I visited an ocean research institute that keeps a line of deep moorings in the open tropical ocean. They need a moored observation buoy for the top of each mooring, six a year.

**What it does.** It measures wind, rain, sunlight, air temperature and humidity, and reads instruments farther down the mooring wire by induction. It reports by satellite. Wind must be taken at least 2.2 m above the water even at the deepest floating draught, and water temperature and salinity at least 1 m down.

**At sea.** A hired ship calls once a year, so the buoy runs twelve months alone. The institute's instruments take 12 V. Electronics must be sealed to IP68. The mooring may pull down with 2 t before the float goes under. Now and then it will go under, at up to 24 kN, and must come back working. Mean heel in a 20 m/s wind should stay within 10°. Ships must be able to see it by day, by night and on radar.

**Mooring.** The wire is 10 mm in a 14 mm jacket, ending in a fork with a 22 mm bolt. It hangs in a 25 mm bow shackle with a 28 mm bolt, and swings up to 60° in a swell.

**On the ship.** The crane hooks on at one point with a 16 mm shackle and may snatch with 20 kN. The complete buoy must stay under 1 t. A wind sensor must be changeable on deck without opening anything sealed and without aligning it again.

**Getting there.** It travels assembled in a 20-foot container: 5.9 m long inside, with a door 2.3 m wide and 2.25 m high. The institute's store has no crane, so no piece may exceed 100 kg once it is taken apart.

**Price.** They have about 45,000 euros a buoy, without instruments. Their own technicians will repair it.

---

## Three loads that set the structure

The mooring pulls down with 24 kN, the crane snatches one point with 20 kN, and waves rock everything for a year. The float resists a side pull only weakly, so under a hard pull the buoy turns into line with the wire. I therefore take the 24 kN both straight and 10° askew.

## Two tonnes of spare lift

The float is 1,800 mm across and 1,150 mm high. Its 2.87 m³ lifts 2.9 t in sea water. Less some 0.84 t of buoy, that leaves 2.1 t, before counting what the canisters displace.

A welded steel hull of this size has 11.6 m² of skin. In 4 mm plate that is 364 kg, against about 150 kg for foam, and would take the buoy past 1 t. It would also flood through one hole. A single foam block would weigh about 150 kg, over the handling limit, so there are two, each 575 mm high.

Each block is a moulded hide of dense foam, poured full of closed-cell foam of 32 kg/m³ and closed by a glued 12 mm foam cover. Moulding asks for draft: 0.5° outside, 1° in the pole's hole and 2° in the pocket.

## The pull passes through the foam

A bridle under the float would have to be anchored in foam. Instead a pole of duplex stainless, 152.4 x 4.76 mm, runs right through. The mooring pulls on an eye at its tail, and three beams on deck press the float down from above, through a 12 mm phenolic laminate plate. The beams' soles cover 0.165 m², so 24 kN and the clamp's 11 kN press with 0.21 MPa.

Askew by 10°, the pull bends the pole under the float with 24 kN x sin 10° x 1.345 m = 5.6 kN m. That gives 71 MPa, plus 11 MPa of tension. The pole's highest hole lies 0.7 m below the float, where the bending is less than half of that.

## One hook lifts everything

The lifting lug, with a 30 mm hole for the 16 mm shackle, is part of a beam's web, 632 mm from the pole's axis. A 20 kN snatch brings 12.6 kN m to the pole's head. There the pole becomes a collar of 165.1 mm with an 11.1 mm wall, where bending gives 65 MPa. It thins out over 132 mm inside the float, so no abrupt step meets the bending. Under it I estimate about 200 MPa locally in the pole's thin wall. Stainless 316 yields at 205 MPa, too close for a load over the crew, so pole and collar are of duplex stainless, which yields at 450 MPa. Two unbroken rings take the push and pull of the ears' corners. Four M20 bolts hold each beam; the worst carries about 32 kN on its plain shank.

The price spoke for beams of painted S355, but rust at the ears overrules it: beams, ears, rings and deck ties are of duplex stainless too, laser-cut and painted. The ears are welded in a jig, and slots in the beams' soles take up 6 mm aside and 2 mm in or out.

## Foam settles, so the clamp follows

A rigid clamp would go slack as the foam creeps. A ribbed support under the float carries eight jack screws, which lift four pads with solid rubber springs. At 10 mm of squeeze each spring gives 2.8 kN, so the stack is held with 11 kN. The support stands on the battery carrier's sleeve, which two M20 cross bolts fix low on the pole.

## A year of current, carried low

I estimate 370 Ah a year at 12 V, about 0.5 W on average. A solar panel could supply that, but it would stand exposed on a mast that is sometimes dragged under, and would still need a battery. Four alkaline packs of 150 Ah need no charging, and their 46 kg helps as ballast.

The price decides their canisters: PVC pressure pipe, bored only at its ends, with turned lids and floors. Each lid has two O-rings and a relief valve for the cells' gas. The canisters slide out sideways once the guard of welded stainless bar is off. Under them, on a plate at the pole's tail, lie twelve galvanised half rings of 13 kg each, light enough to lift by hand.

## Electronics inside the pole

A box on deck would take every wave and knock. A 127 mm stainless tube fits inside the pole's 142.9 mm bore. It hangs from a ring between the two flanges, and two rubber rings bear it sideways. It lifts out once the mast is off and its underwater leads are unplugged and freed from their grips and ties. Its folded aluminium rack carries the logger, satellite transmitter, GPS receiver, inductive modem and a reserve pack.

## Sensors in clear air

The mast is 76.2 x 6.35 mm stainless tube, 1,801 mm long, with four gussets. Three posts, for wind, rain and sun, stand 490 mm out on a frame of sawn and bent tube; the air temperature and humidity probe is nearer the mast. The wind sensor's axis lies 2.5 m above the deck.

The stub under that sensor is also the cap of the housing that holds the compass. A pin in the stub enters the sensor's notch, which ties the vane's zero to the compass. The sensor's lead plugs into the stub's flange from outside.

## Joints that never rest

Nothing is driven. The shackle's bolt rocks in a hardwearing steel liner, which bears 24,000 / (28.6 x 42) = 20 MPa. Pressed phenolic bushes part liner and shackle from the stainless eye, so the galvanising isn't eaten away. The bushes bear 24,000 / (42 x 31) = 18 MPa and nothing slides on them. Vane and propeller turn on the bought sensor's own ball bearings.

The coupler's lead crosses this joint in a chafe hose. From its clip the hose is 850 mm long, and I estimate that the full swing needs 745 mm.

## Leads and bought parts

Mast leads run up inside the mast. Underwater leads leave the pole below the carrier, one hole to a section. The 25 mm holes pass 18 mm plugs, and split grips then close them. Instruments, antennas, lamps, radar reflector, connectors, packs, anodes, shackle and wire are bought.

## Building and yearly service

The welded pole gets its beams first. Deck plate, blocks, lower plate and support then slide on from the tail, followed by carrier, canisters and ballast. The electronics are lowered from the top, and cords draw their leads out through the holes. Guard and mast come last. At sea the crew fits the start plug, shackle, wire and coupler. Yearly service means guard off, canisters out, new packs in.

## Check against the brief

- **Reserve lift, 2 t:** met, 2.1 t from the float alone.
- **24 kN pull:** met for the pole's stress, 82 MPa for up to 10° askew. At 25° it would be about 182 MPa and at 60° about 360 MPa, against a yield of 450 MPa, and I rely on the buoy turning into line before that. Whether the foam bears 0.21 MPa has to be worked out. Coming up sound after a dive is to be tested.
- **A year of waves:** not shown; fatigue has to be calculated at the welds of pole, key and tail eye.
- **20 kN lift:** met on stress by estimate, and to be tested. Plain bending and tension give 169 MPa under the collar, but I estimate about 200 MPa locally. Against the duplex pole's yield that leaves a margin of 450 / 200 = 2.25. The weakest spot is the beam's ear at its inner bolts: 20 kN x 0.48 m = 9.6 kN m, on the 38 cm³ of section modulus that the holes leave, gives about 250 MPa and a margin of 450 / 250 = 1.8. Ear and pole need a proof lift before the buoy hangs over a crew.
- **Mass under 1 t:** met, 800 kg planned; the pieces add up to about 840 kg.
- **Pieces under 100 kg:** met; the welded pole is heaviest at about 81 kg.
- **Container:** met, 5.21 of 5.9 m long over eye and wind vane, and 1.8 m across for the 2.25 m door.
- **Wind height:** met, 2.5 m with the deck awash and 2.38 m at 10° of heel, for 2.2 m.
- **Water sensor:** met by estimate, 1.1 m down at the lightest draught, for 1 m: 0.87 m under a float that sits some 0.25 m deep.
- **Twelve months:** met by estimate, 370 of 600 Ah, at a nominal 12 V. The water sensor's and position transmitter's own cells have yet to be checked.
- **12 V:** not shown. The packs may sag to 8 V, so the institute must say what its instruments bear, or a converter must be added.
- **Heel:** to be tested. I estimate 750 N m of righting moment at 10° against some 500 N m of wind.
- **IP68:** to be tested on tube, canisters and converter housings, at a depth the institute has yet to name. Bought instruments, lamps and antennas need a rating for it.
- **Being seen:** a yellow upper float block and mast, two lamps and a radar reflector are fitted; their range is to be tested.
- **Sensor change:** met, with one plug and one clamp outside the seals.
- **Own repair:** boards, packs and leads unscrew or unplug; a trial by the technicians has to confirm it.
- **Mooring fit and 60° swing:** met for the joints, drawn for 60° and 100°, with the 28 mm bolt in a 28.6 mm bore and a 29 mm fork on the bow; the hose's reach is to be tested.
- **Price:** not costed; quotes for six a year must be set against the 45,000 euros. PVC pipe canisters and cut plate serve it, while the duplex pole, collar, beams, ears, rings and deck ties add to it.

The steel on deck is a trade-off too: painted S355 would be cheaper, but where its paint is damaged at the ears it would rust fast and need a look every year. The crane lifts the buoy by a beam and its ear before anyone can look, so beams, ears and rings are of duplex stainless, which yields higher than S355 and costs more. So are the deck ties, which steady the beams when the crane pulls aside: as thin painted steel bolted to stainless, they would rust just as fast.

design.py (build123d, millimetres) builds the pieces and their assembly, and ends with product, the parts list, where each made piece names the folder of its shop programs. Its other words: bodies: what moves as one, the first standing still; joins: how the copies of a body hold; joints: a tree, each at 0 in the pose drawn; holds_by: the pair that keeps a setting, or hand, or load; cables: drawn only; order: each copy with the way it comes from, and how far; show: about six seconds of the product at work; stands: false if it is held, hung or bolted down; mounted: what a wall, door or bench holds; slack: loose by nature, but captive; yearly: how many are made in a year; spec: the ratings, loads, sizes and flows of such a product. Part 1 of 4:

FILE: design.py
"""Ocean-climate buoy: foam float on a main pole, sensor mast above, batteries, ballast and mooring head below."""

import math

from build123d import *


UP = (Align.CENTER, Align.CENTER, Align.MIN)
DOWN = (Align.CENTER, Align.CENTER, Align.MAX)

# Stock plate, by its nominal thickness
PLATE = {1.5: 1.52, 2: 2.28, 5: 4.76, 6: 6.35, 8: 7.94, 10: 9.53, 12: 12.7, 16: 15.88, 19: 19.05, 32: 31.75, 38: 38.1}

# ISO metric fasteners
PITCH = {3: 0.5, 4: 0.7, 5: 0.8, 6: 1, 8: 1.25, 10: 1.5, 12: 1.75, 16: 2, 20: 2.5, 24: 3}
CLEARANCE = {3: 3.4, 4: 4.5, 5: 5.5, 6: 6.6, 8: 9, 10: 11, 12: 13.5, 16: 17.5, 20: 21}
FLATS = {3: 5.5, 5: 8, 6: 10, 8: 13, 10: 16, 12: 18, 16: 24, 20: 30, 24: 36}
HEX_HEAD = {5: 3.5, 6: 4, 8: 5.3, 10: 6.4, 12: 7.5, 20: 12.5}
CAP_HEAD = {3: 5.5, 5: 8.5, 6: 10, 10: 16}
KEY = {3: 2.5, 5: 4, 6: 5, 10: 8}
SUNK_HEAD = {4: (8.96, 2.5), 10: (22.4, 6)}  # ISO 10642: head and key
SHOULDER_SCREW = {8: (6, 11, 13, 5.5, 4), 10: (8, 13, 16, 7, 5)}  # ISO 7379, by its shoulder: thread and its length, head and its height, key
NUT = {3: 2.4, 10: 8.4, 12: 10.8, 16: 14.8, 20: 18, 24: 21.5}
LOCK_NUT = {3: 4, 10: 11.4, 12: 14.4, 16: 19.6, 20: 24}  # over the nylon insert
WASHER = {6: (6.4, 12, 1.6), 8: (8.4, 16, 1.6), 10: (10.5, 20, 2), 12: (13, 24, 2.5), 16: (17, 30, 3), 20: (21, 37, 3)}
SLOT_WASHER = (10.5, 28, 4)  # DIN 6340 M10
COTTER = {20: (5, 4.5, (36, 32), (9, 10)), 24: (6.3, 5.8, (44, 40), (11.5, 12.6))}  # ISO 1234, by the pin that it locks: hole, size over the legs, their lengths, eye
COTTER_OPEN, COTTER_SEAT = 60, 1.5  # the legs are bent so far, and the eye is driven so far into the hole
FINE = 1.5  # pitch of the connector and instrument threads
PORT_THREAD, PORT_DEPTH = 12, 16  # M12 x 1.5 bulkhead connectors
STUD_THREAD, STUD_L, STUD_DEPTH = 24, 28, 31  # M24 x 1.5 instrument studs

# Float
FLOAT_D, BLOCK_H = 1800, 575
SHOULDER_W, SHOULDER_H, EDGE_R = 88, 55, 40
FOOT_W, FOOT_H, FOOT_R = 25, 30, 20  # bevel under the yellow block
HIDE_WALL, HIDE_FLOOR, HIDE_HUB_R, CORE_SHOULDER_H, CORE_EDGE_R = 38, 28, 122, 45, 25
SIDE_DRAFT, HOLE_DRAFT, CORE_DRAFT = 0.5, 1, 2
COVER_D, COVER_BORE, COVER_T = 1764, 210, 12  # glued all over to the core and to the hide's rim
ENDPLATE_T, DECK_D, DECK_EDGE_R = 12, 1600, 6
BOTTOM_D = 1300
FLOAT_HOLE, POLE_HOLE = 154, 158  # over the painted main pole: in the lower endplate and the narrow ends of the blocks, and in the welded plates
KEY_D, KEYWAY_W = 12.7, 16  # keeps blocks, lower endplate and support from turning, with room for its welds, paint and bow

# Levels; the stub of the mooring wire ends at z = 0
EYE_Z = 520
FLOAT_Z = EYE_Z + 1345
SEAM_Z = FLOAT_Z + BLOCK_H
DECK_Z = SEAM_Z + BLOCK_H + ENDPLATE_T
TOP_Z = DECK_Z + 360
TAIL_Z = FLOAT_Z - 1250

# Main pole
POLE_D, POLE_WALL = 152.4, 4.76
POLE_BORE = POLE_D - 2 * POLE_WALL
FLANGE_D, FLANGE_T, FLANGE_BOLTS, FLANGE_BOLT_R = 245, PLATE[16], 8, 100
DOWEL_D, DOWEL_L, DOWEL_HOLE, DOWELS = 10, 40, 10.2, [(100, 225), (110, 45)]  # radius and heading: they centre the mast and fit one way only
PLUG_T, PLUG_SPIGOT, SPIGOT_PLAY, PLUG_CHAMFER = 20, 6, 0.4, 3  # the chamfer leads all that slides on
POLE_Z = TAIL_Z + PLUG_T
FLANGE_SOCKET, FLANGE_LEAD_IN = (152.6, 4), 2  # the flange sits square on the pole's turned end
# The pole's head is a collar of heavy tube with the pole's bore, butt-welded on and dressed flush. It thins out at 1 in 20 inside the float, so that no step meets the crane's bending
COLLAR_D, COLLAR_TAPER, COLLAR_NECK = 165.1, 132, 15
COLLAR_Z = DECK_Z - COLLAR_TAPER
COLLAR_L = TOP_Z - FLANGE_T + FLANGE_SOCKET[1] - COLLAR_Z
DECK_HOLE, FLOAT_MOUTH = COLLAR_D + FLOAT_HOLE - POLE_D, COLLAR_TAPER - ENDPLATE_T  # room for the collar in the deck plate and the upper block
POLE_L = COLLAR_Z - POLE_Z
KEY_R = (POLE_D + KEY_D) / 2
TAIL_BOLTS = [(x, y) for x in (-30, 30) for y in (-48, 48)]
DRAIN_D, DRAIN_Y = 12, 40
EYE_W, EYE_R, EYE_T, EYE_HOLE = 130, 56, PLATE[32], 54  # bears the whole pull at 60 degrees across its plane
EYE_DROP = TAIL_Z - EYE_Z
# The shackle's bolt rocks in a steel liner; laminate bushes that don't move insulate it from the stainless eye
LINER_D, LINER_BORE, LINER_L = 42, 28.6, 42
BUSH_L, BUSH_RIM_D, BUSH_RIM_T, BUSH_PRESS = 15.5, 70, 5, 0.08
CABLE_HOLE = 25

# Deck beams and ties
BEAM_ANGLES = (51, 171, 291)
BEAM_START, BEAM_END, BEAM_W, BEAM_H = 120, 670, 100, 150
WEB_T, SOLE_T, EAR_T = PLATE[10], PLATE[8], PLATE[19]
WEB_H, WEB_Y = BEAM_H - 2 * SOLE_T, (WEB_T + EAR_T) / 2
LUG_START, LUG_SLOPE, LUG_R, LUG_HOLE = 515, 45, 38, 30  # for a 16 mm shackle
EAR_END, EAR_H, EAR_TIP_H, EAR_TAPER_FROM = 325, 120, 90, 170  # one lug lifts the whole buoy out of a swell, at 2.5 times its weight
COLLAR_RING_D, COLLAR_RING_BORE, COLLAR_RING_T = 230, COLLAR_D + 0.4, PLATE[12]  # an unbroken ring over and under the ears takes the push and pull of their corners; each is welded from above
EAR_BOLTS = [(x, z) for x in (152, 295) for z in (-23, 23)]  # about the beam's middle height
BEAM_BOLT_L, BEAM_BOLT_THREAD = 80, 46  # ISO 4014 M20: ear and web bear on the plain shank
SIDE_Y = 30  # bolts on each side of the web
SOLE_SLOT, TIE_SLOT = (22, 14), 24  # the ears are welded in a jig; a beam may still lie 6 mm aside and 2 mm in or out, and each end of a tie 6 mm along
SOLE_BOLTS = [(x, y) for x in (360, 600) for y in (-SIDE_Y, SIDE_Y)]
TIE_X, TIE_W, TIE_T = 470, 50, PLATE[6]

# Float support
SLEEVE_D, SLEEVE_WALL = 171.45, 6.35  # 3 a side round the pole, for stock tolerance, weld shrinkage and paint
SLEEVE_MITRE = 15  # the support stands on the carrier's sleeve, and their slanted ends set the carrier's heading
SLEEVE_SCREW_D, SLEEVE_SCREW_L, SLEEVE_SCREW_ANGLES = 10, 12, (0, 120, 240)  # two rings of set screws centre each sleeve and take out its play
SUPPORT_D, SUPPORT_T, SUPPORT_L, SUPPORT_SCREWS_AT = 1040, PLATE[12], 215, (35, 165)
JACK_R, JACK_Y, JACK_GAP, JACK_L = 360, 27, 14, 45  # eight jack screws clamp the stack, which may be 4 mm higher or 7 mm lower than drawn
PAD_SIZE, PAD_R, PAD_T = (110, 90), 15, PLATE[10]  # each pair of screws lifts a pad
PAD_GUIDE_X, PAD_GUIDE = 40, (10, 40)  # two shoulder screws slide in the support plate: they keep the pad level and captive
# A solid rubber spring to DIN 9835 stands round a screw's head on each pad. The four clamp with 11 kN, and follow the float for 10 mm as it settles; they are drawn at their free length
PAD_CUSHION_D, PAD_CUSHION_BORE, PAD_CUSHION_T, PAD_CUSHION_SET, PAD_PIN = 50, 17, 40, 30, 10
PAD_Z = FLOAT_Z - ENDPLATE_T - PAD_CUSHION_SET - PAD_T
SUPPORT_Z = PAD_Z - JACK_GAP - SUPPORT_T
KEY_SHORT = 20  # of the collar's weld
KEY_Z = SUPPORT_Z + 4  # the welded key ends clear of the support's sleeve, so that the cross bolts alone set its height
KEY_L = COLLAR_Z - KEY_SHORT - KEY_Z
HUB_R, RIM_R, SPOKE_W, WINDOW_R = 150, 470, 84, 30
RIB_END, RIB_H, RIB_TOE, RIB_T = 420, 185, 20, PLATE[8]
RIB_ANGLES = (45, 135, 225, 315)

# Battery canisters and their carrier
CARRIER_Z, CARRIER_T, CARRIER_R, CARRIER_DROP = FLOAT_Z - 470, PLATE[10], 335, 350
CARRIER_FOOT = CARRIER_Z - CARRIER_DROP
CARRIER_L = SUPPORT_Z - SUPPORT_L - CARRIER_FOOT
CARRIER_SCREWS_AT = (30, 490)
# Two cross bolts hold carrier and support, and the jack screws keep them loaded one way. No hole weakens the pole under the float, where it bends most
CARRIER_BOLTS = [(215, 115), (125, 65)]  # heading, and height over the sleeve's foot
CROSS_BOLT_D, CROSS_BOLT_L, CROSS_BOLT_THREAD = 20, 240, 65  # ISO 4014: all four walls bear on the plain shank
SLOT_PLAY, PRONG_R = 2, 8  # canisters and recorder slide out sideways once the guard is off
GUIDE_T = PLATE[6]
GUIDE_Z = CARRIER_FOOT - GUIDE_T
CAN_ANGLES, CAN_R = (0, 90, 180, 270), 245
CAN_D, CAN_WALL, CAN_L = 250, 14.8, 385  # PVC pressure pipe to ISO 1452: its bore may be 217 to 221.2, so both ends are bored
CAN_SEAT_D, CAN_SEAT_L, CAN_SCREWS, CAN_SCREW_R = 222, 34, 6, 118
CAN_FLOOR_T, CAN_FLOOR_SPIGOT, CAN_CEMENT, PACK_RECESS = 14, 18, 0.2, (211, 5)  # the floor's recess centres the pack
LID_D, LID_T, LID_SPIGOT, LID_BOLT_R = 300, 16, 28, 138
CAN_SCREW_L, CAN_THREAD = 45, 30  # threaded to the head: 10 mm are still engaged when a lid under pressure has lifted off both its seals
LID_BOLT_ANGLES, LID_VENT_X = (90, 150, 210, 270), 55  # a relief valve lets out the cells' hydrogen
PACK_D, PACK_H, PACK_TRAY, LR20_D = 210, 330, 10, 33.2  # 80 LR20 cells
PEG_D, PEG_L, PEG_R, PEG_HOLE, PEG_DEPTH, PEG_SOCKET = 6, 12, 62, 6.1, 8, (6.5, 5)  # keeps the pack from turning and twisting its lead
CUSHION_D, CUSHION_BORE, CUSHION_T = PACK_D, 170, 20  # squeezed by 30 per cent
CUSHION_GAP = 20  # the ring is open, so that the cells' gas reaches the relief valve inside it
CTD_ANGLE, CTD_R, CTD_D, CTD_BOLT = 45, 300, 62, 48
CTD_ABOVE, CTD_BELOW, CTD_FLANGE_T = 50, 450, 8
# Each lead has holes of its own, which its plug passes; a split grip then closes each hole round the lead
SEA_LEAD_D = 7
RISER_ANGLES, RISER_R = (55, 145, 235, 325), 108  # the battery leads leave the pole under the carrier, and rise along its sleeve
CTD_RISER_R = 240
RISER_TIES_AT = (170, 440)  # over the sleeve's foot
LINK_ANGLE, LINK_Z = 270, TAIL_Z + 130  # the coupler's lead comes out between the halves of the ballast, on the axis that the wire swings about
OUTLET_ANGLES, OUTLET_Z, OUTLET_PITCH = (80, 170, 260, 350, 65), TAIL_Z + 250, 30  # four batteries and the recorder: one hole to a section, and clear of the cross bolts
OUTLETS = [(a, OUTLET_Z + OUTLET_PITCH * k) for k, a in enumerate(OUTLET_ANGLES)] + [(LINK_ANGLE, LINK_Z)]

# Ballast
BALLAST_D, BALLAST_T, BALLAST_LAYERS, BALLAST_GAP = 395, PLATE[38], 6, 60
BALLAST_H = BALLAST_LAYERS * BALLAST_T
SEGMENT_ANGLES = (LINK_ANGLE + 90, LINK_ANGLE - 90)
ROD_R, ROD_L, ROD_SPREAD = 140, 300, 40
ROD_ANGLES = [a + side * ROD_SPREAD for a in SEGMENT_ANGLES for side in (-1, 1)]
TRAY_D, TRAY_T, TRAY_SLOT = 400, PLATE[12], (148, 50)
ANODE_D, ANODE_T, ANODE_R, ANODE_ANGLES = 90, 28, 145, (71, 109)
HOSE_POST_R, HOSE_POST_D, HOSE_POST_L = 155, 31.75, 19  # a stub for the clip of the coupler's hose; eye and foot ring meet the deck before it, and the wire can't reach it
P_CLIP_REACH, P_CLIP_R, P_CLIP_T, P_CLIP_W, P_CLIP_END = 20.5, 12.8, 2, 15, 7.5

# Underwater guard
GUARD_R, GUARD_KNEE, GUARD_SLOPE, GUARD_BEND_R = 442, 793, 28, 60  # inside the bars; the knee is measured from the flange
GUARD_T, GUARD_BORE, GUARD_BOLTS, GUARD_BOLT_R = PLATE[6], 860, 8, 495
GUARD_Z = SUPPORT_Z - GUARD_T
BAR_D, BAR_ANGLES = 15.875, (45, 90, 135, 225, 270, 315)
STRAP_W, STRAP_T, STRAP_ANGLES = 63.5, 9.525, (0, 180)
RING_DEPTHS, GUARD_RING_R = (435, 768), GUARD_R - BAR_D / 2
FOOT_RING_D, FOOT_RING_RUN, BAR_OVERRUN = 25.4, 440, 15
FOOT_RING_R = GUARD_R - FOOT_RING_RUN * math.sin(math.radians(GUARD_SLOPE)) - FOOT_RING_D / 2 * math.cos(math.radians(GUARD_SLOPE))
FOOT_RING_DEPTH = GUARD_KNEE + FOOT_RING_RUN * math.cos(math.radians(GUARD_SLOPE)) - FOOT_RING_D / 2 * math.sin(math.radians(GUARD_SLOPE))
MESH_R, MESH_T, MESH_H, MESH_ARC = GUARD_R + BAR_D, PLATE[1.5], 445, 168
MESH_HOLE, MESH_PITCH, MESH_ROWS, MESH_COLUMNS = 34, 48, 9, 27

# Mooring head
SHACKLE_BAR, SHACKLE_JAW, SHACKLE_EAR_D, SHACKLE_BOLT_D, SHACKLE_THREAD = 25, 43, 60, 28, 24  # 25 mm bolt-type bow shackle
BOW_R, BOW_DROP = 47, 76  # to the middle of its bar; from the bolt to the bow's centre
FORK_BOLT_D, FORK_THREAD, FORK_JAW, FORK_CHEEK, FORK_EAR_D, FORK_DEPTH = 22, 20, 29, 13, 46, 42
FORK_Z = EYE_Z - BOW_DROP - BOW_R + (SHACKLE_BAR + FORK_BOLT_D) / 2
SWAGE_D, SWAGE_END, WIRE_D = 28, 200, 14  # 10 mm wire in a 14 mm jacket
PIN_THREAD_L = {20: 31, 24: 37}
COUPLER_Z, COUPLER_D, COUPLER_H = 90, 70, 64
HOSE_D, RESTRICTOR_D, RESTRICTOR_END = 20, 30, 95  # chafe hose over the coupler's lead, and the tapered sleeve that it ends in

# Electronics tube
TUBE_D, TUBE_WALL, TUBE_L = 127, 3, 1000
NECK_D, NECK_BORE, NECK_L, TUBE_SPIGOT = 138, 116, 52, 8
TUBE_FLOOR_T = 20
CAP_T, CAP_SPIGOT, CAP_SCREWS, CAP_SCREW_R = 18, 32, 8, 63.5
CAP_SCREW_L, NECK_THREAD = 40, 23.5  # threaded to the head: five turns are still engaged when the cap has lifted off both its seals
# A rubber ring in a groove of the neck and of the floor bears the tube sideways on the pole's bore; rain runs down through its notches
GUIDE_RING_D, GUIDE_RING_T, GUIDE_RING_ROOT, GUIDE_RING_STRETCH, GUIDE_RING_PLAY = 142.5, 10, 130, 0.4, 0.2
GUIDE_NOTCHES, GUIDE_NOTCH_R, NECK_GROOVE_AT, FLOOR_GROOVE_AT = 12, 25, 41, 10
# The tube hangs from a ring between the flanges, so deep in the pole that the mast can't touch a plug
HANGER_T, HANGER_BORE, HANGER_LUG_R, HANGER_FILLET = PLATE[12], 140, 12, 3
HANGER_POSTS, HANGER_POST_R, HANGER_POST_L, HANGER_STUD, HANGER_THREAD = 4, 61, 100, 10, 14
# Each post hangs on a shoulder screw in a wide hole, between two rubber washers, so the tube follows the bore however the flange lies
HANGER_SCREW, HANGER_HOLE, HANGER_SEAT_D, HANGER_SEAT_T, HANGER_CUSHION = (8, 10), 10.5, 18, 3.4, (8, 16, 2)
HANGER_GAP = (HANGER_SCREW[1] - HANGER_SEAT_T) / 2  # for a steel washer and a rubber one, squeezed by 15 per cent
CAP_Z = TOP_Z - HANGER_GAP - HANGER_POST_L - CAP_T
TUBE_Z = CAP_Z - NECK_L - TUBE_L
PORT_R, CAP_PORT_COUNT, FLOOR_PORT_COUNT = 43, 8, 6  # 15 mm for the fingers between plugs
SEA_PORTS = (1, 2, 3, 5, 0, 4)  # the floor's port over each of the pole's outlets
BULKHEAD_H, BULKHEAD_HEX, BULKHEAD_TAIL, PLUG_THREAD, PLUG_D, PLUG_L = 22, 6, 13, 14, 18, 48  # a plug passes a cable hole beside other leads
ELBOW_Z, ELBOW_L = HOSE_POST_L + P_CLIP_R, 30  # an angled plug's lead leaves so high over the connector's seat, and so far aside
FEED_THROUGH_TAIL = 30  # takes a second plug behind the plate

# O-ring grooves to ISO 3601-2 by cord: depth from the bore, width, and the middles' distance from the shoulder
GROOVE = {4: (3.2, 5.4, (10, 20)), 2.5: (2, 3.4, (8, 15))}
SEAL_PLAY, SEAL_MOUTH, LEAD_IN = 0.2, (1.5, 5), 1
CAN_SEAL, CAP_SEAL, HOUSING_SEAL = (210, 4), (107, 4), (46, 2.5)  # bore and cord: each is stretched by 2 to 3 per cent, so that it hugs its groove

# Rack and boards
RACK_W, RACK_FLANGE, RACK_L, RACK_T, RACK_Y, RACK_BEND_R = 106, 15, 930, PLATE[2], 6, 2.5  # a channel, so that it doesn't bend the boards
RACK_TONGUE, RACK_SHOULDERS, RACK_FILLET = 44, (70, 900), 8  # leads pass on both sides of the tongue
RACK_EAR, RACK_FOOT, RACK_SCREW = 24, 36, (12, -6)
BUFFER_D, BUFFER_FLAT, BUFFER_T = 123, 28, 20  # foam under the rack's foot, 2 mm over the tube's bore; the leads pass its flat
BOARD_T, STANDOFF_L, STANDOFF_D, BOARD_HOLE, BOARD_HOLE_X = 1.6, 10, 4.2, 3.2, 40
# Depth of each unit's middle under the cap, its size, and the heights of its holes
GPS_AT, GPS_SIZE, GPS_HOLES = 110, (98, 40), (0,)
RADIO_AT, RADIO_SIZE, RADIO_HOLES = 205, (98, 80), (-32, 32)
LOGGER_AT, LOGGER_SIZE, LOGGER_HOLES = 343, (100, 180), (-80, 0, 80)
MODEM_AT, MODEM_SIZE, MODEM_HOLES = 515, (108, 148), (-68, 68)
GPS_CASE, RADIO_CASE, MODEM_CASE = (50, 32, 10), (60, 78, 20), (70, 100, 12)
LANE = 40  # the leads run so far in front of the boards
STANDOFFS = [(x, y - at) for at, holes in ((GPS_AT, GPS_HOLES), (RADIO_AT, RADIO_HOLES), (LOGGER_AT, LOGGER_HOLES), (MODEM_AT, MODEM_HOLES))
             for y in holes for x in (-BOARD_HOLE_X, BOARD_HOLE_X)]
LOGGER_PLUGS = {**{name: (14 * k - 28, 83) for k, name in enumerate(("wind", "sun", "rain", "air", "flashers"))},
                "radio": (-28, 44), "gps": (28, 44), "service": (30, 10), "modem": (-28, -10), "ctd": (30, -10), **{f"battery {k + 1}": (14 * k - 28, -83) for k in range(5)}}
DESICCANT_AT, DESICCANT_D, DESICCANT_H = 635, 50, 22
RESERVE = (68, 34, 250)  # eight LR20 cells
CLIP_AT, CLIP_W, CLIP_T, CLIP_BEND_R, CLIP_HOLE_X = (730, 870), 20, PLATE[1.5], 1.6, 42.5
CLIP_SPAN, CLIP_PLAY = 98, 0.5
PACK_STOPS = [(x, RACK_T + RESERVE[2] + (STANDOFF_D + CLIP_PLAY) / 2 - RACK_L) for x in (-12, 12)]

# Sensor mast
MAST_D, MAST_WALL, MAST_L = 76.2, 6.35, 1801  # the wall keeps the gussets' weld toes under their fatigue limit
MAST_BORE = MAST_D - 2 * MAST_WALL
MAST_Z = TOP_Z + HANGER_T + FLANGE_T
HEADING = 7  # of the wind sensor's arm
GUSSET_R, GUSSET_H, GUSSET_TOE, GUSSET_TIP, GUSSET_T = 120, 325, 15, 8, PLATE[6]
MAST_CAP_T, MAST_CAP_SPIGOT = 12, 16
INLETS = [(270, DECK_Z + 765), (187, DECK_Z + 1260), (80, DECK_Z + 1060)]  # cable holes
LEAD_D, BAND, BAND_HEAD = 6, (1.3, 4.8), (5.6, 8, 7.9)  # sensor leads and their 4.8 mm cable ties
SPLICE_D, SPLICE_L, SPLICE_ANGLE, SPLICE_Z = 12, 40, 135, DECK_Z + 1150  # the flashers' lead forks outside the mast
MAST_TIE_Z, BRACE_TIES_AT, REFLECTOR_TIES_AT = DECK_Z + 940, (260, 410), (260, 525)
POST_R, POST_ANGLES = 490, (0, 135, 225)  # wind, rain, sun, from the heading
RAIL_D, RAIL_WALL, HOOP_R = 19.05, 1.6, 95
LOWER_RAIL_Z, UPPER_RAIL_Z = DECK_Z + 1940, DECK_Z + 2178
SPOKE_END, UPRIGHT_OUT = 425, 92
DISC_D, DISC_T, DISC_PLAY = 212, PLATE[5], 0.4
LOWER_DISC_Z, UPPER_DISC_Z = LOWER_RAIL_Z + RAIL_D / 2, UPPER_RAIL_Z - RAIL_D / 2 - DISC_T
UPRIGHT_L = UPPER_DISC_Z - LOWER_DISC_Z - DISC_T
SOCKET_D, SOCKET_WALL, SOCKET_L, SOCKET_Z = 82.55, 4.76, 135, DECK_Z + 2082
CUP_L, CUP_Z, CUP_HOLE = 82, DECK_Z + 1880, 24
GRUB_D, GRUB_L, GRUB_Z, GRUB_ANGLES = 5, 10, 30, (-60, 60)  # each instrument has 3 mm of play or more; set screws press it on the far wall
GAUGE_SLEEVE_D, GAUGE_SLEEVE_WALL, GAUGE_SLEEVE_L, GAUGE_SLEEVE_Z = 101.6, 3.4, 445, DECK_Z + 1740
GAUGE_GRUB_Z = SOCKET_Z + GRUB_Z - GAUGE_SLEEVE_Z
BRACE_D, BRACE_WALL, BRACE_SLOPE, BRACE_HEAD_R = 25.4, 2, 52, 469
BRACE_FOOT, BRACE_L, GAUGE_BRACE_L = (r / math.cos(math.radians(BRACE_SLOPE)) for r in (MAST_D / 2, BRACE_HEAD_R, POST_R - GAUGE_SLEEVE_D / 2))
BRACE_Z = CUP_Z - DISC_T - BRACE_HEAD_R * math.tan(math.radians(BRACE_SLOPE))
SHELF_Z, SHELF_T, SHELF_HUB_R, SHELF_ARM_W = DECK_Z + 1462, PLATE[6], 65, 48
FLASHER_SEATS, FLASHER_PAD = [(190, 187), (190, 56)], 30  # radius and heading
FLASHER_THREAD, FLASHER_STUD = 20, 18  # the stud ends in a connector
STAND_SEATS, STAND_PAD, STAND_D, STAND_L = [(115, 210), (110, 300)], 25, 38.1, 85
STAND_RECESS = 10  # for a cable bush
SERVICE_SEAT = (110, FLASHER_SEATS[1][1])  # socket for the start plug or a terminal, behind the mast
AIR_SEAT, AIR_PAD, AIR_HOUSING_Z = (127, 101), 52, DECK_Z + 1220
AIR_SOCKET_Z = AIR_HOUSING_Z + SOCKET_Z - CUP_Z

# Converter housings
HOUSING_D, HOUSING_L, HOUSING_BORE, HOUSING_FLOOR = 70, 340, 50, 20
HOUSING_SEAT_D, HOUSING_SEAT_L, HOUSING_PORT_X = 51, 44, 14
HOUSING_STEP = (56, 18)  # wider mouth for the cap's screws, so that the O-rings pass their holes untouched
WAIST_Z, WAIST_W, WAIST_ROOT = SOCKET_Z + GRUB_Z - CUP_Z, 6, 67  # groove that the set screws hold the housing by
STUD_SEAL, STUD_RECESS_D, STUD_RECESS = (25, 2), 30, 1.5  # O-ring under each instrument
HOUSING_CAP_T, HOUSING_SPIGOT = 12, 40
HOUSING_SCREW_ANGLES, HOUSING_SCREW_AT, HOUSING_SCREW_SUNK = (45, 135, 225, 315), 10, 0.4  # from the side, clear of the instruments' shields
CONVERTER_D, CONVERTER_HOLE_R, SPACER_L, SPACER_STUD = 48, 18, 50, 6
CONVERTER_HOLE_ANGLES = (0, 195)  # the compass fits its cap one way only
COMPASS_CASE = (24, 20, 8)
CONVERTER_PLUGS = {"sensor": (0, 16), "bus": (0, -16)}
STUB_D, STUB_TOP = 33.4, 180  # 1 inch pipe size, for the wind sensor
STUB_FLANGE_T, STUB_ROOT, STUB_PORT_ANGLE, STUB_PORT_R = 26, 2, 90, 33  # the sensor plugs in at a flat on the flange's back
INDEX_D, INDEX_L, INDEX_DEPTH, INDEX_HOLE, INDEX_ANGLE, INDEX_PLAY = 4, 8, 4, 5, 180, 0.1  # pin in the notch of the sensor's post: it ties the vane's zero to the compass

# Wind sensor
WIND_HEADING, WIND_SOCKET, WIND_POST_D, WIND_POST_H, WIND_AXIS = 3, 44, 48, 92, 150
WIND_BOX, WIND_BOX_AT, WIND_LEAD_Y = (36, 24, 50), (32, 58), 38  # junction box, and where the sensor's lead leaves it
VANE_BEARING, VANE_BEARINGS_Z = (17, 26, 5), (98, 122)
ROTOR_BEARING, ROTOR_BEARINGS_X = (5, 16, 5), (-126, -62)
NOSE_X, NOSE_TIP, PROPELLER_X = -50, -128, -144
NOSE_THREAD, NOSE_SPIGOT = 24, 14
PROPELLER_D, PROPELLER_PITCH = 180, 294
FIN = [(255, -85), (382, -95), (388, 140), (300, 140), (255, 20)]

# Rain gauge
GAUGE_D, GAUGE_BELOW, GAUGE_H = 91, 485, 195

# Radar reflector and its clamps
REFLECTOR_D, REFLECTOR_L, REFLECTOR_START, REFLECTOR_OFFSET = 90, 495, 160, 62
CLAMP_AT, CLAMP_W, CLAMP_WALL, CLAMP_GAP = (186, 600), 44, 12, 1
CLAMP_BOLTS, CLAMP_EAR_T, CLAMP_EAR = (23, -120), 16, 8
CLAMP_SCREW_D, CLAMP_SCREW_L, CLAMP_PILOT = 4.2, 32, 3.3


def polar(r, angle, z=0):
    return Vector(r * math.cos(math.radians(angle)), r * math.sin(math.radians(angle)), z)


def draft(angle, height):
    return height * math.tan(math.radians(angle))


def bore(d, depth):
    """A plain hole down from each current location."""
    Cylinder(d / 2, depth, align=DOWN, mode=Mode.SUBTRACT)


def tapped(size, depth, pitch=None):
    """A blind thread down from each current location; the drill runs on for three pitches."""
    pitch = pitch or PITCH[size]
    bore(size, depth)
    bore(size - pitch, depth + 3 * pitch)


def radial(r, angle, z):
    """A place on a tube's wall, with z pointing outward and x round the tube."""
    return Location(Plane(polar(r, angle, z), x_dir=polar(1, angle + 90), z_dir=polar(1, angle)))


def tube(d, wall, length, holes=()):
    """A sawn tube on z = 0, with holes (size, heading, height) through one wall each."""
    with BuildPart() as part:
        with BuildSketch():
            Circle(d / 2)
            Circle(d / 2 - wall, mode=Mode.SUBTRACT)
        extrude(amount=length)
        for size, angle, z in holes:
            with Locations(radial(d / 2, angle, z)):
                bore(size, d / 2 - 1)
    return part.part


def turned(profile):
    """A round piece from its half section (radius, z)."""
    with BuildPart() as part:
        with BuildSketch(Plane.XZ):
            Polygon(*profile, align=None)
        revolve(axis=Axis.Z)
    return part.part


def sealing_spigot(seat, length, cord):
    """Half section of a spigot under z = 0 with two O-ring grooves, from its tip to the shoulder."""
    depth, width, middles = GROOVE[cord]
    r, root = (seat - SEAL_PLAY) / 2, seat / 2 - depth
    points = [(r - LEAD_IN, -length), (r, LEAD_IN - length)]
    for z in reversed(middles):
        points += [(r, -z - width / 2), (root, -z - width / 2), (root, -z + width / 2), (r, -z + width / 2)]
    return points + [(r, 0)]


def seal_mouth(seat, z):
    """Half section of the lead-in that an O-ring passes at the mouth of its seat."""
    return [(seat / 2 + SEAL_MOUTH[0], z), (seat / 2, z - SEAL_MOUTH[1])]


# Float

def keyed_hole(more=0, d=FLOAT_HOLE):
    with BuildSketch() as hole:
        Circle(d / 2 + more)
        SlotCenterPoint((KEY_R / 2, 0), (KEY_R, 0), KEYWAY_W + 2 * more)
    return hole.sketch


def make_float_core():
    """Poured in layers that bond to the hide, and trimmed flush with its rim."""
    r, top = FLOAT_D / 2 - HIDE_WALL, BLOCK_H - HIDE_FLOOR
    knee = top - CORE_SHOULDER_H
    with BuildPart() as core:
        with BuildSketch(Plane.XZ) as section:
            Polygon((HIDE_HUB_R, COVER_T), (r, COVER_T), (r - draft(CORE_DRAFT, knee - COVER_T), knee), (r - SHOULDER_W, top),
                    (HIDE_HUB_R + draft(CORE_DRAFT, top - COVER_T), top), align=None)
            fillet([v for v in section.vertices() if v.Y > BLOCK_H / 2], CORE_EDGE_R)
        revolve(axis=Axis.Z)
    return core.part


def hide(section, mouth=0):
    """The hide of a float block, open toward the seam on z = 0; its hole may end in a mouth for the pole's collar."""
    waist = BLOCK_H - mouth
    with BuildPart() as block:
        revolve(Plane.XZ * section, Axis.Z)
        split(bisect_by=Plane.XY.offset(COVER_T))
        for z in (0, waist):
            with BuildSketch(Plane.XY.offset(z)):
                add(keyed_hole(draft(HOLE_DRAFT, waist - z)))
        loft(mode=Mode.SUBTRACT)
        if mouth:
            with Locations((0, 0, waist)):
                Cone(FLOAT_HOLE / 2, DECK_HOLE / 2, mouth, align=UP, mode=Mode.SUBTRACT)
        add(make_float_core(), mode=Mode.SUBTRACT)
    return block.part


def make_upper_block():
    r, side = FLOAT_D / 2, BLOCK_H - SHOULDER_H
    with BuildSketch() as section:
        Polygon((0, 0), (r - FOOT_W, 0), (r, FOOT_H), (r - draft(SIDE_DRAFT, side - FOOT_H), side), (r - SHOULDER_W, BLOCK_H), (0, BLOCK_H), align=None)
        fillet([v for v in section.vertices() if v.X > 0 and v.Y > FOOT_H], EDGE_R)
        fillet([v for v in section.vertices() if v.X > 0 and v.Y <= FOOT_H], FOOT_R)
    return hide(section.sketch, FLOAT_MOUTH)


def make_lower_block():
    r = FLOAT_D / 2
    with BuildSketch() as section:
        Polygon((0, 0), (r, 0), (r - draft(SIDE_DRAFT, BLOCK_H), BLOCK_H), (0, BLOCK_H), align=None)
        fillet([v for v in section.vertices() if v.X > 0], EDGE_R)
    return hide(section.sketch)


def make_core_cover():
    return tube(COVER_D, (COVER_D - COVER_BORE) / 2, COVER_T)


DECK_SCREWS = [(Rot(0, 0, a) * Pos(x, WEB_Y + y)).position for a in BEAM_ANGLES for x, y in SOLE_BOLTS]


def make_deck_plate():
    with BuildPart() as plate:
        with BuildSketch():
            Circle(DECK_D / 2)
        extrude(amount=ENDPLATE_T)
        fillet(plate.faces().sort_by(Axis.Z)[-1].edges(), DECK_EDGE_R)
        extrude(keyed_hole(d=DECK_HOLE), amount=ENDPLATE_T, mode=Mode.SUBTRACT)
        with Locations(*[Pos(p) * Rot(180, 0, 0) for p in DECK_SCREWS]):
            CounterSinkHole(CLEARANCE[10] / 2, SUNK_HEAD[10][0] / 2, ENDPLATE_T, 90)
    return plate.part


def make_bottom_plate():
    with BuildPart() as plate:
        with BuildSketch():
            Circle(BOTTOM_D / 2)
            add(keyed_hole(), mode=Mode.SUBTRACT)
        extrude(amount=ENDPLATE_T)
    return plate.part


# Main pole

CROSS_BOLTS = [(a, CARRIER_FOOT + z) for a, z in CARRIER_BOLTS]
POLE_HOLES = ([(CLEARANCE[CROSS_BOLT_D], a + side, z - POLE_Z) for a, z in CROSS_BOLTS for side in (0, 180)]
              + [(CABLE_HOLE, a, z - POLE_Z) for a, z in OUTLETS])
FLANGE_HOLES = [polar(FLANGE_BOLT_R, (k + 0.5) * 360 / FLANGE_BOLTS) for k in range(FLANGE_BOLTS)]
DOWEL_HOLES = [polar(*place) for place in DOWELS]


def make_pole_tube():
    return tube(POLE_D, POLE_WALL, POLE_L, POLE_HOLES)


def flange(section):
    with BuildPart() as part:
        add(turned(section))
        with Locations(*FLANGE_HOLES):
            Hole(CLEARANCE[12] / 2)
        with Locations(*DOWEL_HOLES):
            Hole(DOWEL_HOLE / 2)
    return part.part


POLE_FLANGE = [(FLANGE_SOCKET[0] / 2, 0), (FLANGE_D / 2, 0), (FLANGE_D / 2, FLANGE_T), (POLE_BORE / 2 + FLANGE_LEAD_IN, FLANGE_T), (POLE_BORE / 2, FLANGE_T - FLANGE_LEAD_IN),
               (POLE_BORE / 2, FLANGE_SOCKET[1]), (FLANGE_SOCKET[0] / 2, FLANGE_SOCKET[1])]


def make_pole_flange():
    return flange(POLE_FLANGE)


def make_float_key():
    with BuildPart() as key:
        Cylinder(KEY_D / 2, KEY_L, align=UP)
    return key.part


COLLAR_TOP = COLLAR_TAPER + BEAM_H
COLLAR = [(POLE_BORE / 2, 0), (POLE_D / 2, 0), (COLLAR_D / 2, COLLAR_TAPER), (COLLAR_D / 2, COLLAR_TOP),
          (POLE_D / 2, COLLAR_TOP + COLLAR_NECK), (POLE_D / 2, COLLAR_L), (POLE_BORE / 2, COLLAR_L)]


def make_pole_collar():
    return turned(COLLAR)


COLLAR_RING = [(COLLAR_RING_BORE / 2, 0), (COLLAR_RING_D / 2, 0), (COLLAR_RING_D / 2, COLLAR_RING_T), (COLLAR_RING_BORE / 2, COLLAR_RING_T)]


def make_collar_ring():
    return turned(COLLAR_RING)


def make_beam_ear():
    edge = [(COLLAR_D / 2, EAR_H / 2), (EAR_TAPER_FROM, EAR_H / 2), (EAR_END, EAR_TIP_H / 2)]
    with BuildPart() as ear:
        with BuildSketch() as outline:
            Polygon(*[(x, -z) for x, z in edge], *reversed(edge), align=None)
            fillet([v for v in outline.vertices() if v.X > COLLAR_D / 2 + 1], 25)
            with Locations(*EAR_BOLTS):
                Circle(CLEARANCE[20] / 2, mode=Mode.SUBTRACT)
        extrude(amount=EAR_T)
    return ear.part


def plug_profile(d, t, hole, length, inner=0, edge=LEAD_IN, play=SPIGOT_PLAY):
    """Half section of a disc on z = 0 with a spigot on top that enters a tube's bore."""
    r = (hole - play) / 2
    return [(inner, 0), (d / 2 - edge, 0), (d / 2, edge), (d / 2, t), (r, t), (r, t + length - LEAD_IN), (r - LEAD_IN, t + length), (inner, t + length)]


TAIL_PLUG = plug_profile(POLE_D, PLUG_T, POLE_BORE, PLUG_SPIGOT, edge=PLUG_CHAMFER)


def make_tail_plug():
    with BuildPart() as plug:
        add(turned(TAIL_PLUG))
        with Locations(*TAIL_BOLTS):
            Hole(12 / 2)
        with Locations((0, DRAIN_Y)):
            Hole(DRAIN_D / 2)
    return plug.part


def make_tail_eye():
    with BuildPart() as eye:
        with BuildSketch() as outline:
            with Locations((0, EYE_DROP)):
                Rectangle(EYE_W, EYE_DROP + EYE_R, align=(Align.CENTER, Align.MAX))
            fillet(outline.vertices().group_by(Axis.Y)[0], EYE_R)
            Circle(EYE_HOLE / 2, mode=Mode.SUBTRACT)
        extrude(amount=EYE_T)
    return eye.part


BUSH_R, LINER_R = (EYE_HOLE + BUSH_PRESS) / 2, (LINER_D + BUSH_PRESS) / 2
EYE_BUSH = [(LINER_D / 2, BUSH_RIM_T), (BUSH_RIM_D / 2, BUSH_RIM_T), (BUSH_RIM_D / 2, 0), (BUSH_R, 0),
            (BUSH_R, LEAD_IN - BUSH_L), (BUSH_R - LEAD_IN / 2, -BUSH_L), (LINER_D / 2, -BUSH_L)]
EYE_LINER = [(LINER_BORE / 2 + LEAD_IN, 0), (LINER_R - LEAD_IN / 2, 0), (LINER_R, 2 * LEAD_IN), (LINER_R, LINER_L), (LINER_BORE / 2, LINER_L), (LINER_BORE / 2, LEAD_IN)]


def make_eye_bush():
    return turned(EYE_BUSH)


def make_eye_liner():
    return turned(EYE_LINER)



LUG_APEX = BEAM_H / 2 + (BEAM_END - LUG_START) * math.tan(math.radians(LUG_SLOPE))
LUG_AT = (BEAM_END - LUG_R, LUG_APEX - LUG_R / math.tan(math.radians(90 - LUG_SLOPE) / 2))


def make_beam_web():
    with BuildPart() as web:
        with BuildSketch() as outline:
            Polygon((BEAM_START, -WEB_H / 2), (BEAM_END, -WEB_H / 2), (BEAM_END, LUG_APEX), (LUG_START, BEAM_H / 2), (LUG_START, WEB_H / 2), (BEAM_START, WEB_H / 2), align=None)
            fillet(outline.vertices().sort_by(Axis.Y)[-1], LUG_R)
            with Locations(LUG_AT):
                Circle(LUG_HOLE / 2, mode=Mode.SUBTRACT)
            with Locations(*EAR_BOLTS):
                Circle(CLEARANCE[20] / 2, mode=Mode.SUBTRACT)
        extrude(amount=WEB_T)
    return web.part


def beam_strip():
    with BuildSketch() as strip:
        with Locations(((BEAM_START + BEAM_END) / 2, 0)):
            RectangleRounded(BEAM_END - BEAM_START, BEAM_W, 8)
    return strip.sketch


def make_beam_sole():
    with BuildPart() as sole:
        with BuildSketch():
            add(beam_strip())
            with Locations(*SOLE_BOLTS):
                RectangleRounded(*SOLE_SLOT, CLEARANCE[10] / 2, rotation=90, mode=Mode.SUBTRACT)
        extrude(amount=SOLE_T)
    return sole.part


def make_beam_top():
    with BuildPart() as top:
        with BuildSketch():
            add(beam_strip())
            with Locations((LUG_START - 1, 0)):
                Rectangle(BEAM_END, WEB_T + 0.5, align=(Align.MIN, Align.CENTER), mode=Mode.SUBTRACT)
            with Locations((TIE_X, -SIDE_Y), (TIE_X, SIDE_Y)):
                Circle(CLEARANCE[12] / 2, mode=Mode.SUBTRACT)
        extrude(amount=SOLE_T)
    return top.part


TIE_FROM = Vector(TIE_X, WEB_Y + SIDE_Y)
TIE_TO = Vector(TIE_X, WEB_Y - SIDE_Y).rotate(Axis.Z, BEAM_ANGLES[1] - BEAM_ANGLES[0])
TIE_L = (TIE_TO - TIE_FROM).length


def make_deck_tie():
    with BuildPart() as tie:
        with BuildSketch():
            SlotCenterToCenter(TIE_L, TIE_W)
            with GridLocations(TIE_L, 0, 2, 1):
                SlotOverall(TIE_SLOT, CLEARANCE[12], mode=Mode.SUBTRACT)
        extrude(amount=TIE_T)
    return tie.part


# Float support

GUARD_HOLES = [polar(GUARD_BOLT_R, (k + 0.5) * 360 / GUARD_BOLTS) for k in range(GUARD_BOLTS)]
JACK_HOLES = [Vector(JACK_R, y).rotate(Axis.Z, a) for a in RIB_ANGLES for y in (-JACK_Y, JACK_Y)]
PAD_GUIDES = [Vector(PAD_GUIDE_X, JACK_Y) * side for side in (-1, 1)]
PAD_GUIDE_HOLES = [(p + (JACK_R, 0)).rotate(Axis.Z, a) for a in RIB_ANGLES for p in PAD_GUIDES]
SUPPORT_SLEEVE_TAPS = [(SLEEVE_SCREW_D, a, SUPPORT_L - depth) for depth in SUPPORT_SCREWS_AT for a in SLEEVE_SCREW_ANGLES]
MITRE_RISE = draft(SLEEVE_MITRE, SLEEVE_D / 2)


def make_support_plate():
    with BuildSketch() as windows:
        Circle(RIM_R)
        Circle(HUB_R, mode=Mode.SUBTRACT)
        for angle in RIB_ANGLES[:2]:
            Rectangle(SUPPORT_D, SPOKE_W, rotation=angle, mode=Mode.SUBTRACT)
        fillet([v for v in windows.vertices() if abs(v.Y) > 1], WINDOW_R)
    with BuildPart() as plate:
        with BuildSketch():
            Circle(SUPPORT_D / 2)
            add(keyed_hole((POLE_HOLE - FLOAT_HOLE) / 2), mode=Mode.SUBTRACT)
            add(windows.sketch, mode=Mode.SUBTRACT)
            with Locations(*JACK_HOLES):
                Circle(12 / 2, mode=Mode.SUBTRACT)
            with Locations(*PAD_GUIDE_HOLES):
                Circle(CLEARANCE[PAD_GUIDE[0]] / 2, mode=Mode.SUBTRACT)
            with Locations(*GUARD_HOLES):
                Circle(10 / 2, mode=Mode.SUBTRACT)
        extrude(amount=SUPPORT_T)
    return plate.part


def sleeve(start, end, holes, mitre_z, keep):
    """Pipe between two levels, with one end sawn on the slant through mitre_z."""
    with BuildPart() as part:
        with Locations((0, 0, start)):
            add(tube(SLEEVE_D, SLEEVE_WALL, end - start, [(size, a, z - start) for size, a, z in holes]))
        split(bisect_by=Plane(Pos(0, 0, mitre_z) * Rot(0, -SLEEVE_MITRE, 0)), keep=keep)
    return part.part


def make_support_sleeve():
    return sleeve(-2 * MITRE_RISE, SUPPORT_L, SUPPORT_SLEEVE_TAPS, 0, Keep.TOP)


def make_jack_pad():
    with BuildPart() as pad:
        with BuildSketch():
            RectangleRounded(*PAD_SIZE, PAD_R)
            Circle(PAD_PIN / 2, mode=Mode.SUBTRACT)
            with Locations(*PAD_GUIDES):
                Circle(SHOULDER_SCREW[PAD_GUIDE[0]][0] / 2, mode=Mode.SUBTRACT)
        extrude(amount=PAD_T)
    return pad.part


def make_pad_cushion():
    return tube(PAD_CUSHION_D, (PAD_CUSHION_D - PAD_CUSHION_BORE) / 2, PAD_CUSHION_T)


def make_support_rib():
    r = SLEEVE_D / 2
    with BuildPart() as rib:
        with BuildSketch():
            Polygon((r, 0), (r, -RIB_H), (r + RIB_TOE, -RIB_H), (RIB_END, -RIB_TOE), (RIB_END, 0), align=None)
        extrude(amount=RIB_T)
    return rib.part


# Battery canisters

CARRIER_SLEEVE_HOLES = [(CLEARANCE[CROSS_BOLT_D], a + side, z) for a, z in CARRIER_BOLTS for side in (0, 180)]
CARRIER_SLEEVE_TAPS = [(SLEEVE_SCREW_D, a, z) for z in CARRIER_SCREWS_AT for a in SLEEVE_SCREW_ANGLES]
LID_HOLES = [polar(LID_BOLT_R, a) for a in LID_BOLT_ANGLES]
CAN_HOLES = [polar(CAN_SCREW_R, k * 360 / CAN_SCREWS) for k in range(CAN_SCREWS)]
RISERS = [(RISER_R, a) for a in RISER_ANGLES] + [(CTD_RISER_R, CTD_ANGLE)]
CARRIER_TAPS = ([(polar(CAN_R, 0) + p).rotate(Axis.Z, a) for a in CAN_ANGLES for p in LID_HOLES]
                + [Vector(CTD_R, side * CTD_BOLT).rotate(Axis.Z, CTD_ANGLE) for side in (-1, 1)])


def carrier_outline(hole):
    with BuildSketch() as outline:
        Circle(CARRIER_R)
        for r, angle, d in [(CAN_R, a, CAN_D) for a in CAN_ANGLES] + [(CTD_R, CTD_ANGLE, CTD_D)]:
            SlotCenterPoint(polar(r + CARRIER_R, angle), polar(r, angle), d + 2 * SLOT_PLAY, mode=Mode.SUBTRACT)
        fillet([v for v in outline.vertices() if abs(Vector(v).length - CARRIER_R) < 0.01], PRONG_R)
        Circle(hole / 2, mode=Mode.SUBTRACT)
        with Locations(*[polar(*riser) for riser in RISERS]):
            Circle(CABLE_HOLE / 2, mode=Mode.SUBTRACT)
    return outline.sketch


def make_carrier_top():
    with BuildPart() as plate:
        extrude(carrier_outline(SLEEVE_D + DISC_PLAY), amount=CARRIER_T)
        with Locations(*CARRIER_TAPS):
            Hole(8 / 2)
    return plate.part


def make_carrier_guide():
    with BuildPart() as plate:
        extrude(carrier_outline(POLE_HOLE), amount=GUIDE_T)
    return plate.part


def make_carrier_sleeve():
    return sleeve(0, CARRIER_L + 2 * MITRE_RISE, CARRIER_SLEEVE_HOLES + CARRIER_SLEEVE_TAPS, CARRIER_L, Keep.BOTTOM)


CAN_BORE = CAN_D - 2 * CAN_WALL
CAN_SOCKET_L = CAN_FLOOR_SPIGOT + 1
CAN_SECTION = [(CAN_SEAT_D / 2, 0), (CAN_D / 2, 0), (CAN_D / 2, CAN_L), *seal_mouth(CAN_SEAT_D, CAN_L), (CAN_SEAT_D / 2, CAN_L - CAN_SEAT_L), (CAN_BORE / 2, CAN_L - CAN_SEAT_L),
               (CAN_BORE / 2, CAN_SOCKET_L), (CAN_SEAT_D / 2, CAN_SOCKET_L)]
PACK_SEAT = CAN_FLOOR_T + CAN_FLOOR_SPIGOT - PACK_RECESS[1]
CAN_FLOOR = [(0, 0), *plug_profile(CAN_D, CAN_FLOOR_T, CAN_SEAT_D, CAN_FLOOR_SPIGOT, PACK_RECESS[0] / 2, play=CAN_CEMENT)[1:], (PACK_RECESS[0] / 2, PACK_SEAT), (0, PACK_SEAT)]


def cap_profile(d, t, seat, length, cord, inner=0, step=None):
    """Half section of a cap whose shoulder lies on z = 0; a step (size, length) may lie between the shoulder and the seals."""
    drop = step[1] if step else 0
    spigot = [(r, z - drop) for r, z in sealing_spigot(seat, length - drop, cord)]
    if step:
        r = (step[0] - SEAL_PLAY) / 2
        spigot += [(r - LEAD_IN, -drop), (r, LEAD_IN - drop), (r, 0)]
    return [(inner, -length), *spigot, (d / 2, 0), (d / 2, t - LEAD_IN), (d / 2 - LEAD_IN, t), (inner, t)]


CAN_LID = cap_profile(LID_D, LID_T, CAN_SEAT_D, LID_SPIGOT, 4)


def make_can():
    with BuildPart() as can:
        add(turned(CAN_SECTION))
        with Locations(*[p + (0, 0, CAN_L) for p in CAN_HOLES]):
            tapped(6, CAN_THREAD)
    return can.part


def make_can_floor():
    with BuildPart() as floor:
        add(turned(CAN_FLOOR))
        with Locations((PEG_R, 0, PACK_SEAT)):
            bore(PEG_HOLE, PEG_DEPTH)
            with Locations((0, 0, -PEG_DEPTH)):  # the drill's point
                Cone(0, PEG_HOLE / 2, 0.3 * PEG_HOLE, align=DOWN, mode=Mode.SUBTRACT)
    return floor.part


def port(through):
    """A connector's thread down from each current location, with the way for its wires."""
    bore(PORT_THREAD, PORT_DEPTH)
    bore(PORT_THREAD - FINE, through)


def make_can_lid():
    with BuildPart() as lid:
        add(turned(CAN_LID))
        with Locations((0, 0, LID_T)):
            with Locations((0, 0), (LID_VENT_X, 0)):
                port(LID_T + LID_SPIGOT)
            with Locations(*CAN_HOLES):
                bore(CLEARANCE[6], LID_T)
            with Locations(*LID_HOLES):
                bore(CLEARANCE[8], LID_T)
    return lid.part

def make_pack_cushion():
    with BuildPart() as cushion:
        with BuildSketch():
            Circle(CUSHION_D / 2)
            Circle(CUSHION_BORE / 2, mode=Mode.SUBTRACT)
            Rectangle(CUSHION_D, CUSHION_GAP, align=(Align.MIN, Align.CENTER), mode=Mode.SUBTRACT)
        extrude(amount=CUSHION_T)
    return cushion.part


# Ballast

SEGMENT_HOLES = [polar(ROD_R, side * ROD_SPREAD) for side in (-1, 1)]


def make_ballast_segment():
    with BuildPart() as segment:
        with BuildSketch():
            Circle(BALLAST_D / 2)
            Circle(POLE_HOLE / 2 + 2, mode=Mode.SUBTRACT)
            split(bisect_by=Plane.YZ.offset(BALLAST_GAP / 2))
            with Locations(*SEGMENT_HOLES):
                Circle(CLEARANCE[16] / 2, mode=Mode.SUBTRACT)
        extrude(amount=BALLAST_T)
    return segment.part


TRAY_HOLES = [*TAIL_BOLTS, (0, DRAIN_Y)]
ROD_HOLES = [polar(ROD_R, a) for a in ROD_ANGLES]
ANODE_HOLES = [polar(ANODE_R, a) for a in ANODE_ANGLES]
LINK_HOLE = polar(RISER_R, LINK_ANGLE)


def make_ballast_plate():
    with BuildPart() as plate:
        with BuildSketch():
            Circle(TRAY_D / 2)
            RectangleRounded(*TRAY_SLOT, 8, mode=Mode.SUBTRACT)
            with Locations(*TRAY_HOLES):
                Circle(CLEARANCE[12] / 2, mode=Mode.SUBTRACT)
            with Locations(*ROD_HOLES):
                Circle(CLEARANCE[16] / 2, mode=Mode.SUBTRACT)
            with Locations(*ANODE_HOLES):
                Circle(10 / 2, mode=Mode.SUBTRACT)
            with Locations(LINK_HOLE):
                Circle(PLUG_THREAD / 2, mode=Mode.SUBTRACT)
        extrude(amount=TRAY_T)
    return plate.part


def make_hose_post():
    """Its origin lies at the clip's seat."""
    with BuildPart() as post:
        Cylinder(HOSE_POST_D / 2, HOSE_POST_L, align=UP)
        Hole(6 / 2)
    return post.part


# Underwater guard

def make_guard_flange():
    with BuildPart() as ring:
        with BuildSketch():
            Circle(SUPPORT_D / 2)
            Circle(GUARD_BORE / 2, mode=Mode.SUBTRACT)
            with Locations(*GUARD_HOLES):
                Circle(CLEARANCE[10] / 2, mode=Mode.SUBTRACT)
        extrude(amount=GUARD_T)
    return ring.part


def guard_legs(depth):
    """Lengths of a bar's middle line above and below its knee, for stock that is so deep."""
    more = depth / 2 * math.tan(math.radians(GUARD_SLOPE / 2))
    return GUARD_KNEE + more, FOOT_RING_RUN + BAR_OVERRUN + more


def guard_path(depth):
    upper, lower = guard_legs(depth)
    foot = polar(lower, 270 - GUARD_SLOPE)
    with BuildLine(Plane.XZ) as path:
        FilletPolyline((0, 0), (0, -upper), (foot.X, foot.Y - upper), radius=GUARD_BEND_R)
    return path.line


def make_guard_bar():
    with BuildPart() as bar:
        with BuildSketch():
            Circle(BAR_D / 2)
        sweep(path=guard_path(BAR_D))
    return bar.part


def make_guard_strap():
    with BuildPart() as strap:
        with BuildSketch():
            Rectangle(STRAP_T, STRAP_W)
        sweep(path=guard_path(STRAP_T))
    return strap.part


def make_guard_ring():
    with BuildPart() as ring:
        Torus(GUARD_RING_R, BAR_D / 2)
    return ring.part


def make_foot_ring():
    with BuildPart() as ring:
        Torus(FOOT_RING_R, FOOT_RING_D / 2)
    return ring.part


MESH_STEP = math.degrees(MESH_PITCH / (MESH_R + MESH_T / 2))


def make_mesh_panel():
    with BuildPart() as panel:
        with BuildSketch(Plane.XZ.rotated((0, 0, -MESH_ARC / 2))):
            with Locations((MESH_R, 0)):
                Rectangle(MESH_T, MESH_H, align=(Align.MIN, Align.CENTER))
        revolve(axis=Axis.Z, revolution_arc=MESH_ARC)
        with Locations(*[radial(MESH_R, (column - (MESH_COLUMNS - 1) / 2) * MESH_STEP, (row - (MESH_ROWS - 1) / 2) * MESH_PITCH)
                         for column in range(MESH_COLUMNS) for row in range(MESH_ROWS)]):
            Box(MESH_HOLE, MESH_HOLE, 6 * MESH_T, mode=Mode.SUBTRACT)
    return panel.part


# Electronics tube

TUBE_BORE = TUBE_D - 2 * TUBE_WALL
CAP_HOLES = [polar(CAP_SCREW_R, (k + 0.5) * 360 / CAP_SCREWS) for k in range(CAP_SCREWS)]
HANGER_HOLES = [polar(HANGER_POST_R, k * 360 / HANGER_POSTS) for k in range(HANGER_POSTS)]
CAP_PORT_HOLES = [polar(PORT_R, (k + 0.5) * 360 / CAP_PORT_COUNT) for k in range(CAP_PORT_COUNT)]
FLOOR_PORT_HOLES = [polar(PORT_R, (k + 0.5) * 360 / FLOOR_PORT_COUNT) for k in range(FLOOR_PORT_COUNT)] + [Vector()]
RACK_HOLES = [(side * RACK_SCREW[0], RACK_SCREW[1]) for side in (-1, 1)]
GUIDE_GROOVE_W = GUIDE_RING_T + GUIDE_RING_PLAY


def grooved(profile, z):
    """The half section of the tube's floor or neck, with the guide ring's groove about that height."""
    low, high = z - GUIDE_GROOVE_W / 2, z + GUIDE_GROOVE_W / 2
    return [*profile[:3], (NECK_D / 2, low), (GUIDE_RING_ROOT / 2, low), (GUIDE_RING_ROOT / 2, high), (NECK_D / 2, high), *profile[3:]]


TUBE_FLOOR = grooved(plug_profile(NECK_D, TUBE_FLOOR_T, TUBE_BORE, TUBE_SPIGOT), FLOOR_GROOVE_AT)
TUBE_NECK = grooved(plug_profile(NECK_D, NECK_L, TUBE_BORE, TUBE_SPIGOT, NECK_BORE / 2), NECK_GROOVE_AT)[1:] + [(r, -z) for r, z in reversed(seal_mouth(NECK_BORE, 0))]
TUBE_CAP = cap_profile(NECK_D, CAP_T, NECK_BORE, CAP_SPIGOT, 4)
M5_THREAD, M6_THREAD = 14, 12


def make_electronics_tube():
    return tube(TUBE_D, TUBE_WALL, TUBE_L)


def make_tube_neck():
    with BuildPart() as neck:
        add(turned(TUBE_NECK))
        with Locations(*[Pos(p) * Rot(180, 0, 0) for p in CAP_HOLES]):
            tapped(5, NECK_THREAD)
    return neck.part


def make_tube_floor():
    with BuildPart() as floor:
        add(turned(TUBE_FLOOR))
        with Locations(*[Pos(p) * Rot(180, 0, 0) for p in FLOOR_PORT_HOLES]):
            port(TUBE_FLOOR_T + TUBE_SPIGOT)
    return floor.part


def make_tube_cap():
    with BuildPart() as cap:
        add(turned(TUBE_CAP))
        with Locations((0, 0, CAP_T)):
            with Locations(*CAP_PORT_HOLES):
                port(CAP_T + CAP_SPIGOT)
            with Locations(*HANGER_HOLES):
                tapped(6, M6_THREAD)
            with Locations(*CAP_HOLES):
                bore(CLEARANCE[5], CAP_T)
        with Locations(*[Pos(x, y, -CAP_SPIGOT) * Rot(180, 0, 0) for x, y in RACK_HOLES]):
            tapped(5, M5_THREAD)
    return cap.part


def make_guide_ring():
    with BuildPart() as ring:
        with BuildSketch():
            Circle(GUIDE_RING_D / 2)
            Circle((GUIDE_RING_ROOT - GUIDE_RING_STRETCH) / 2, mode=Mode.SUBTRACT)
            with PolarLocations(NECK_D / 2 + GUIDE_NOTCH_R, GUIDE_NOTCHES):
                Circle(GUIDE_NOTCH_R, mode=Mode.SUBTRACT)
        extrude(amount=GUIDE_RING_T)
    return ring.part
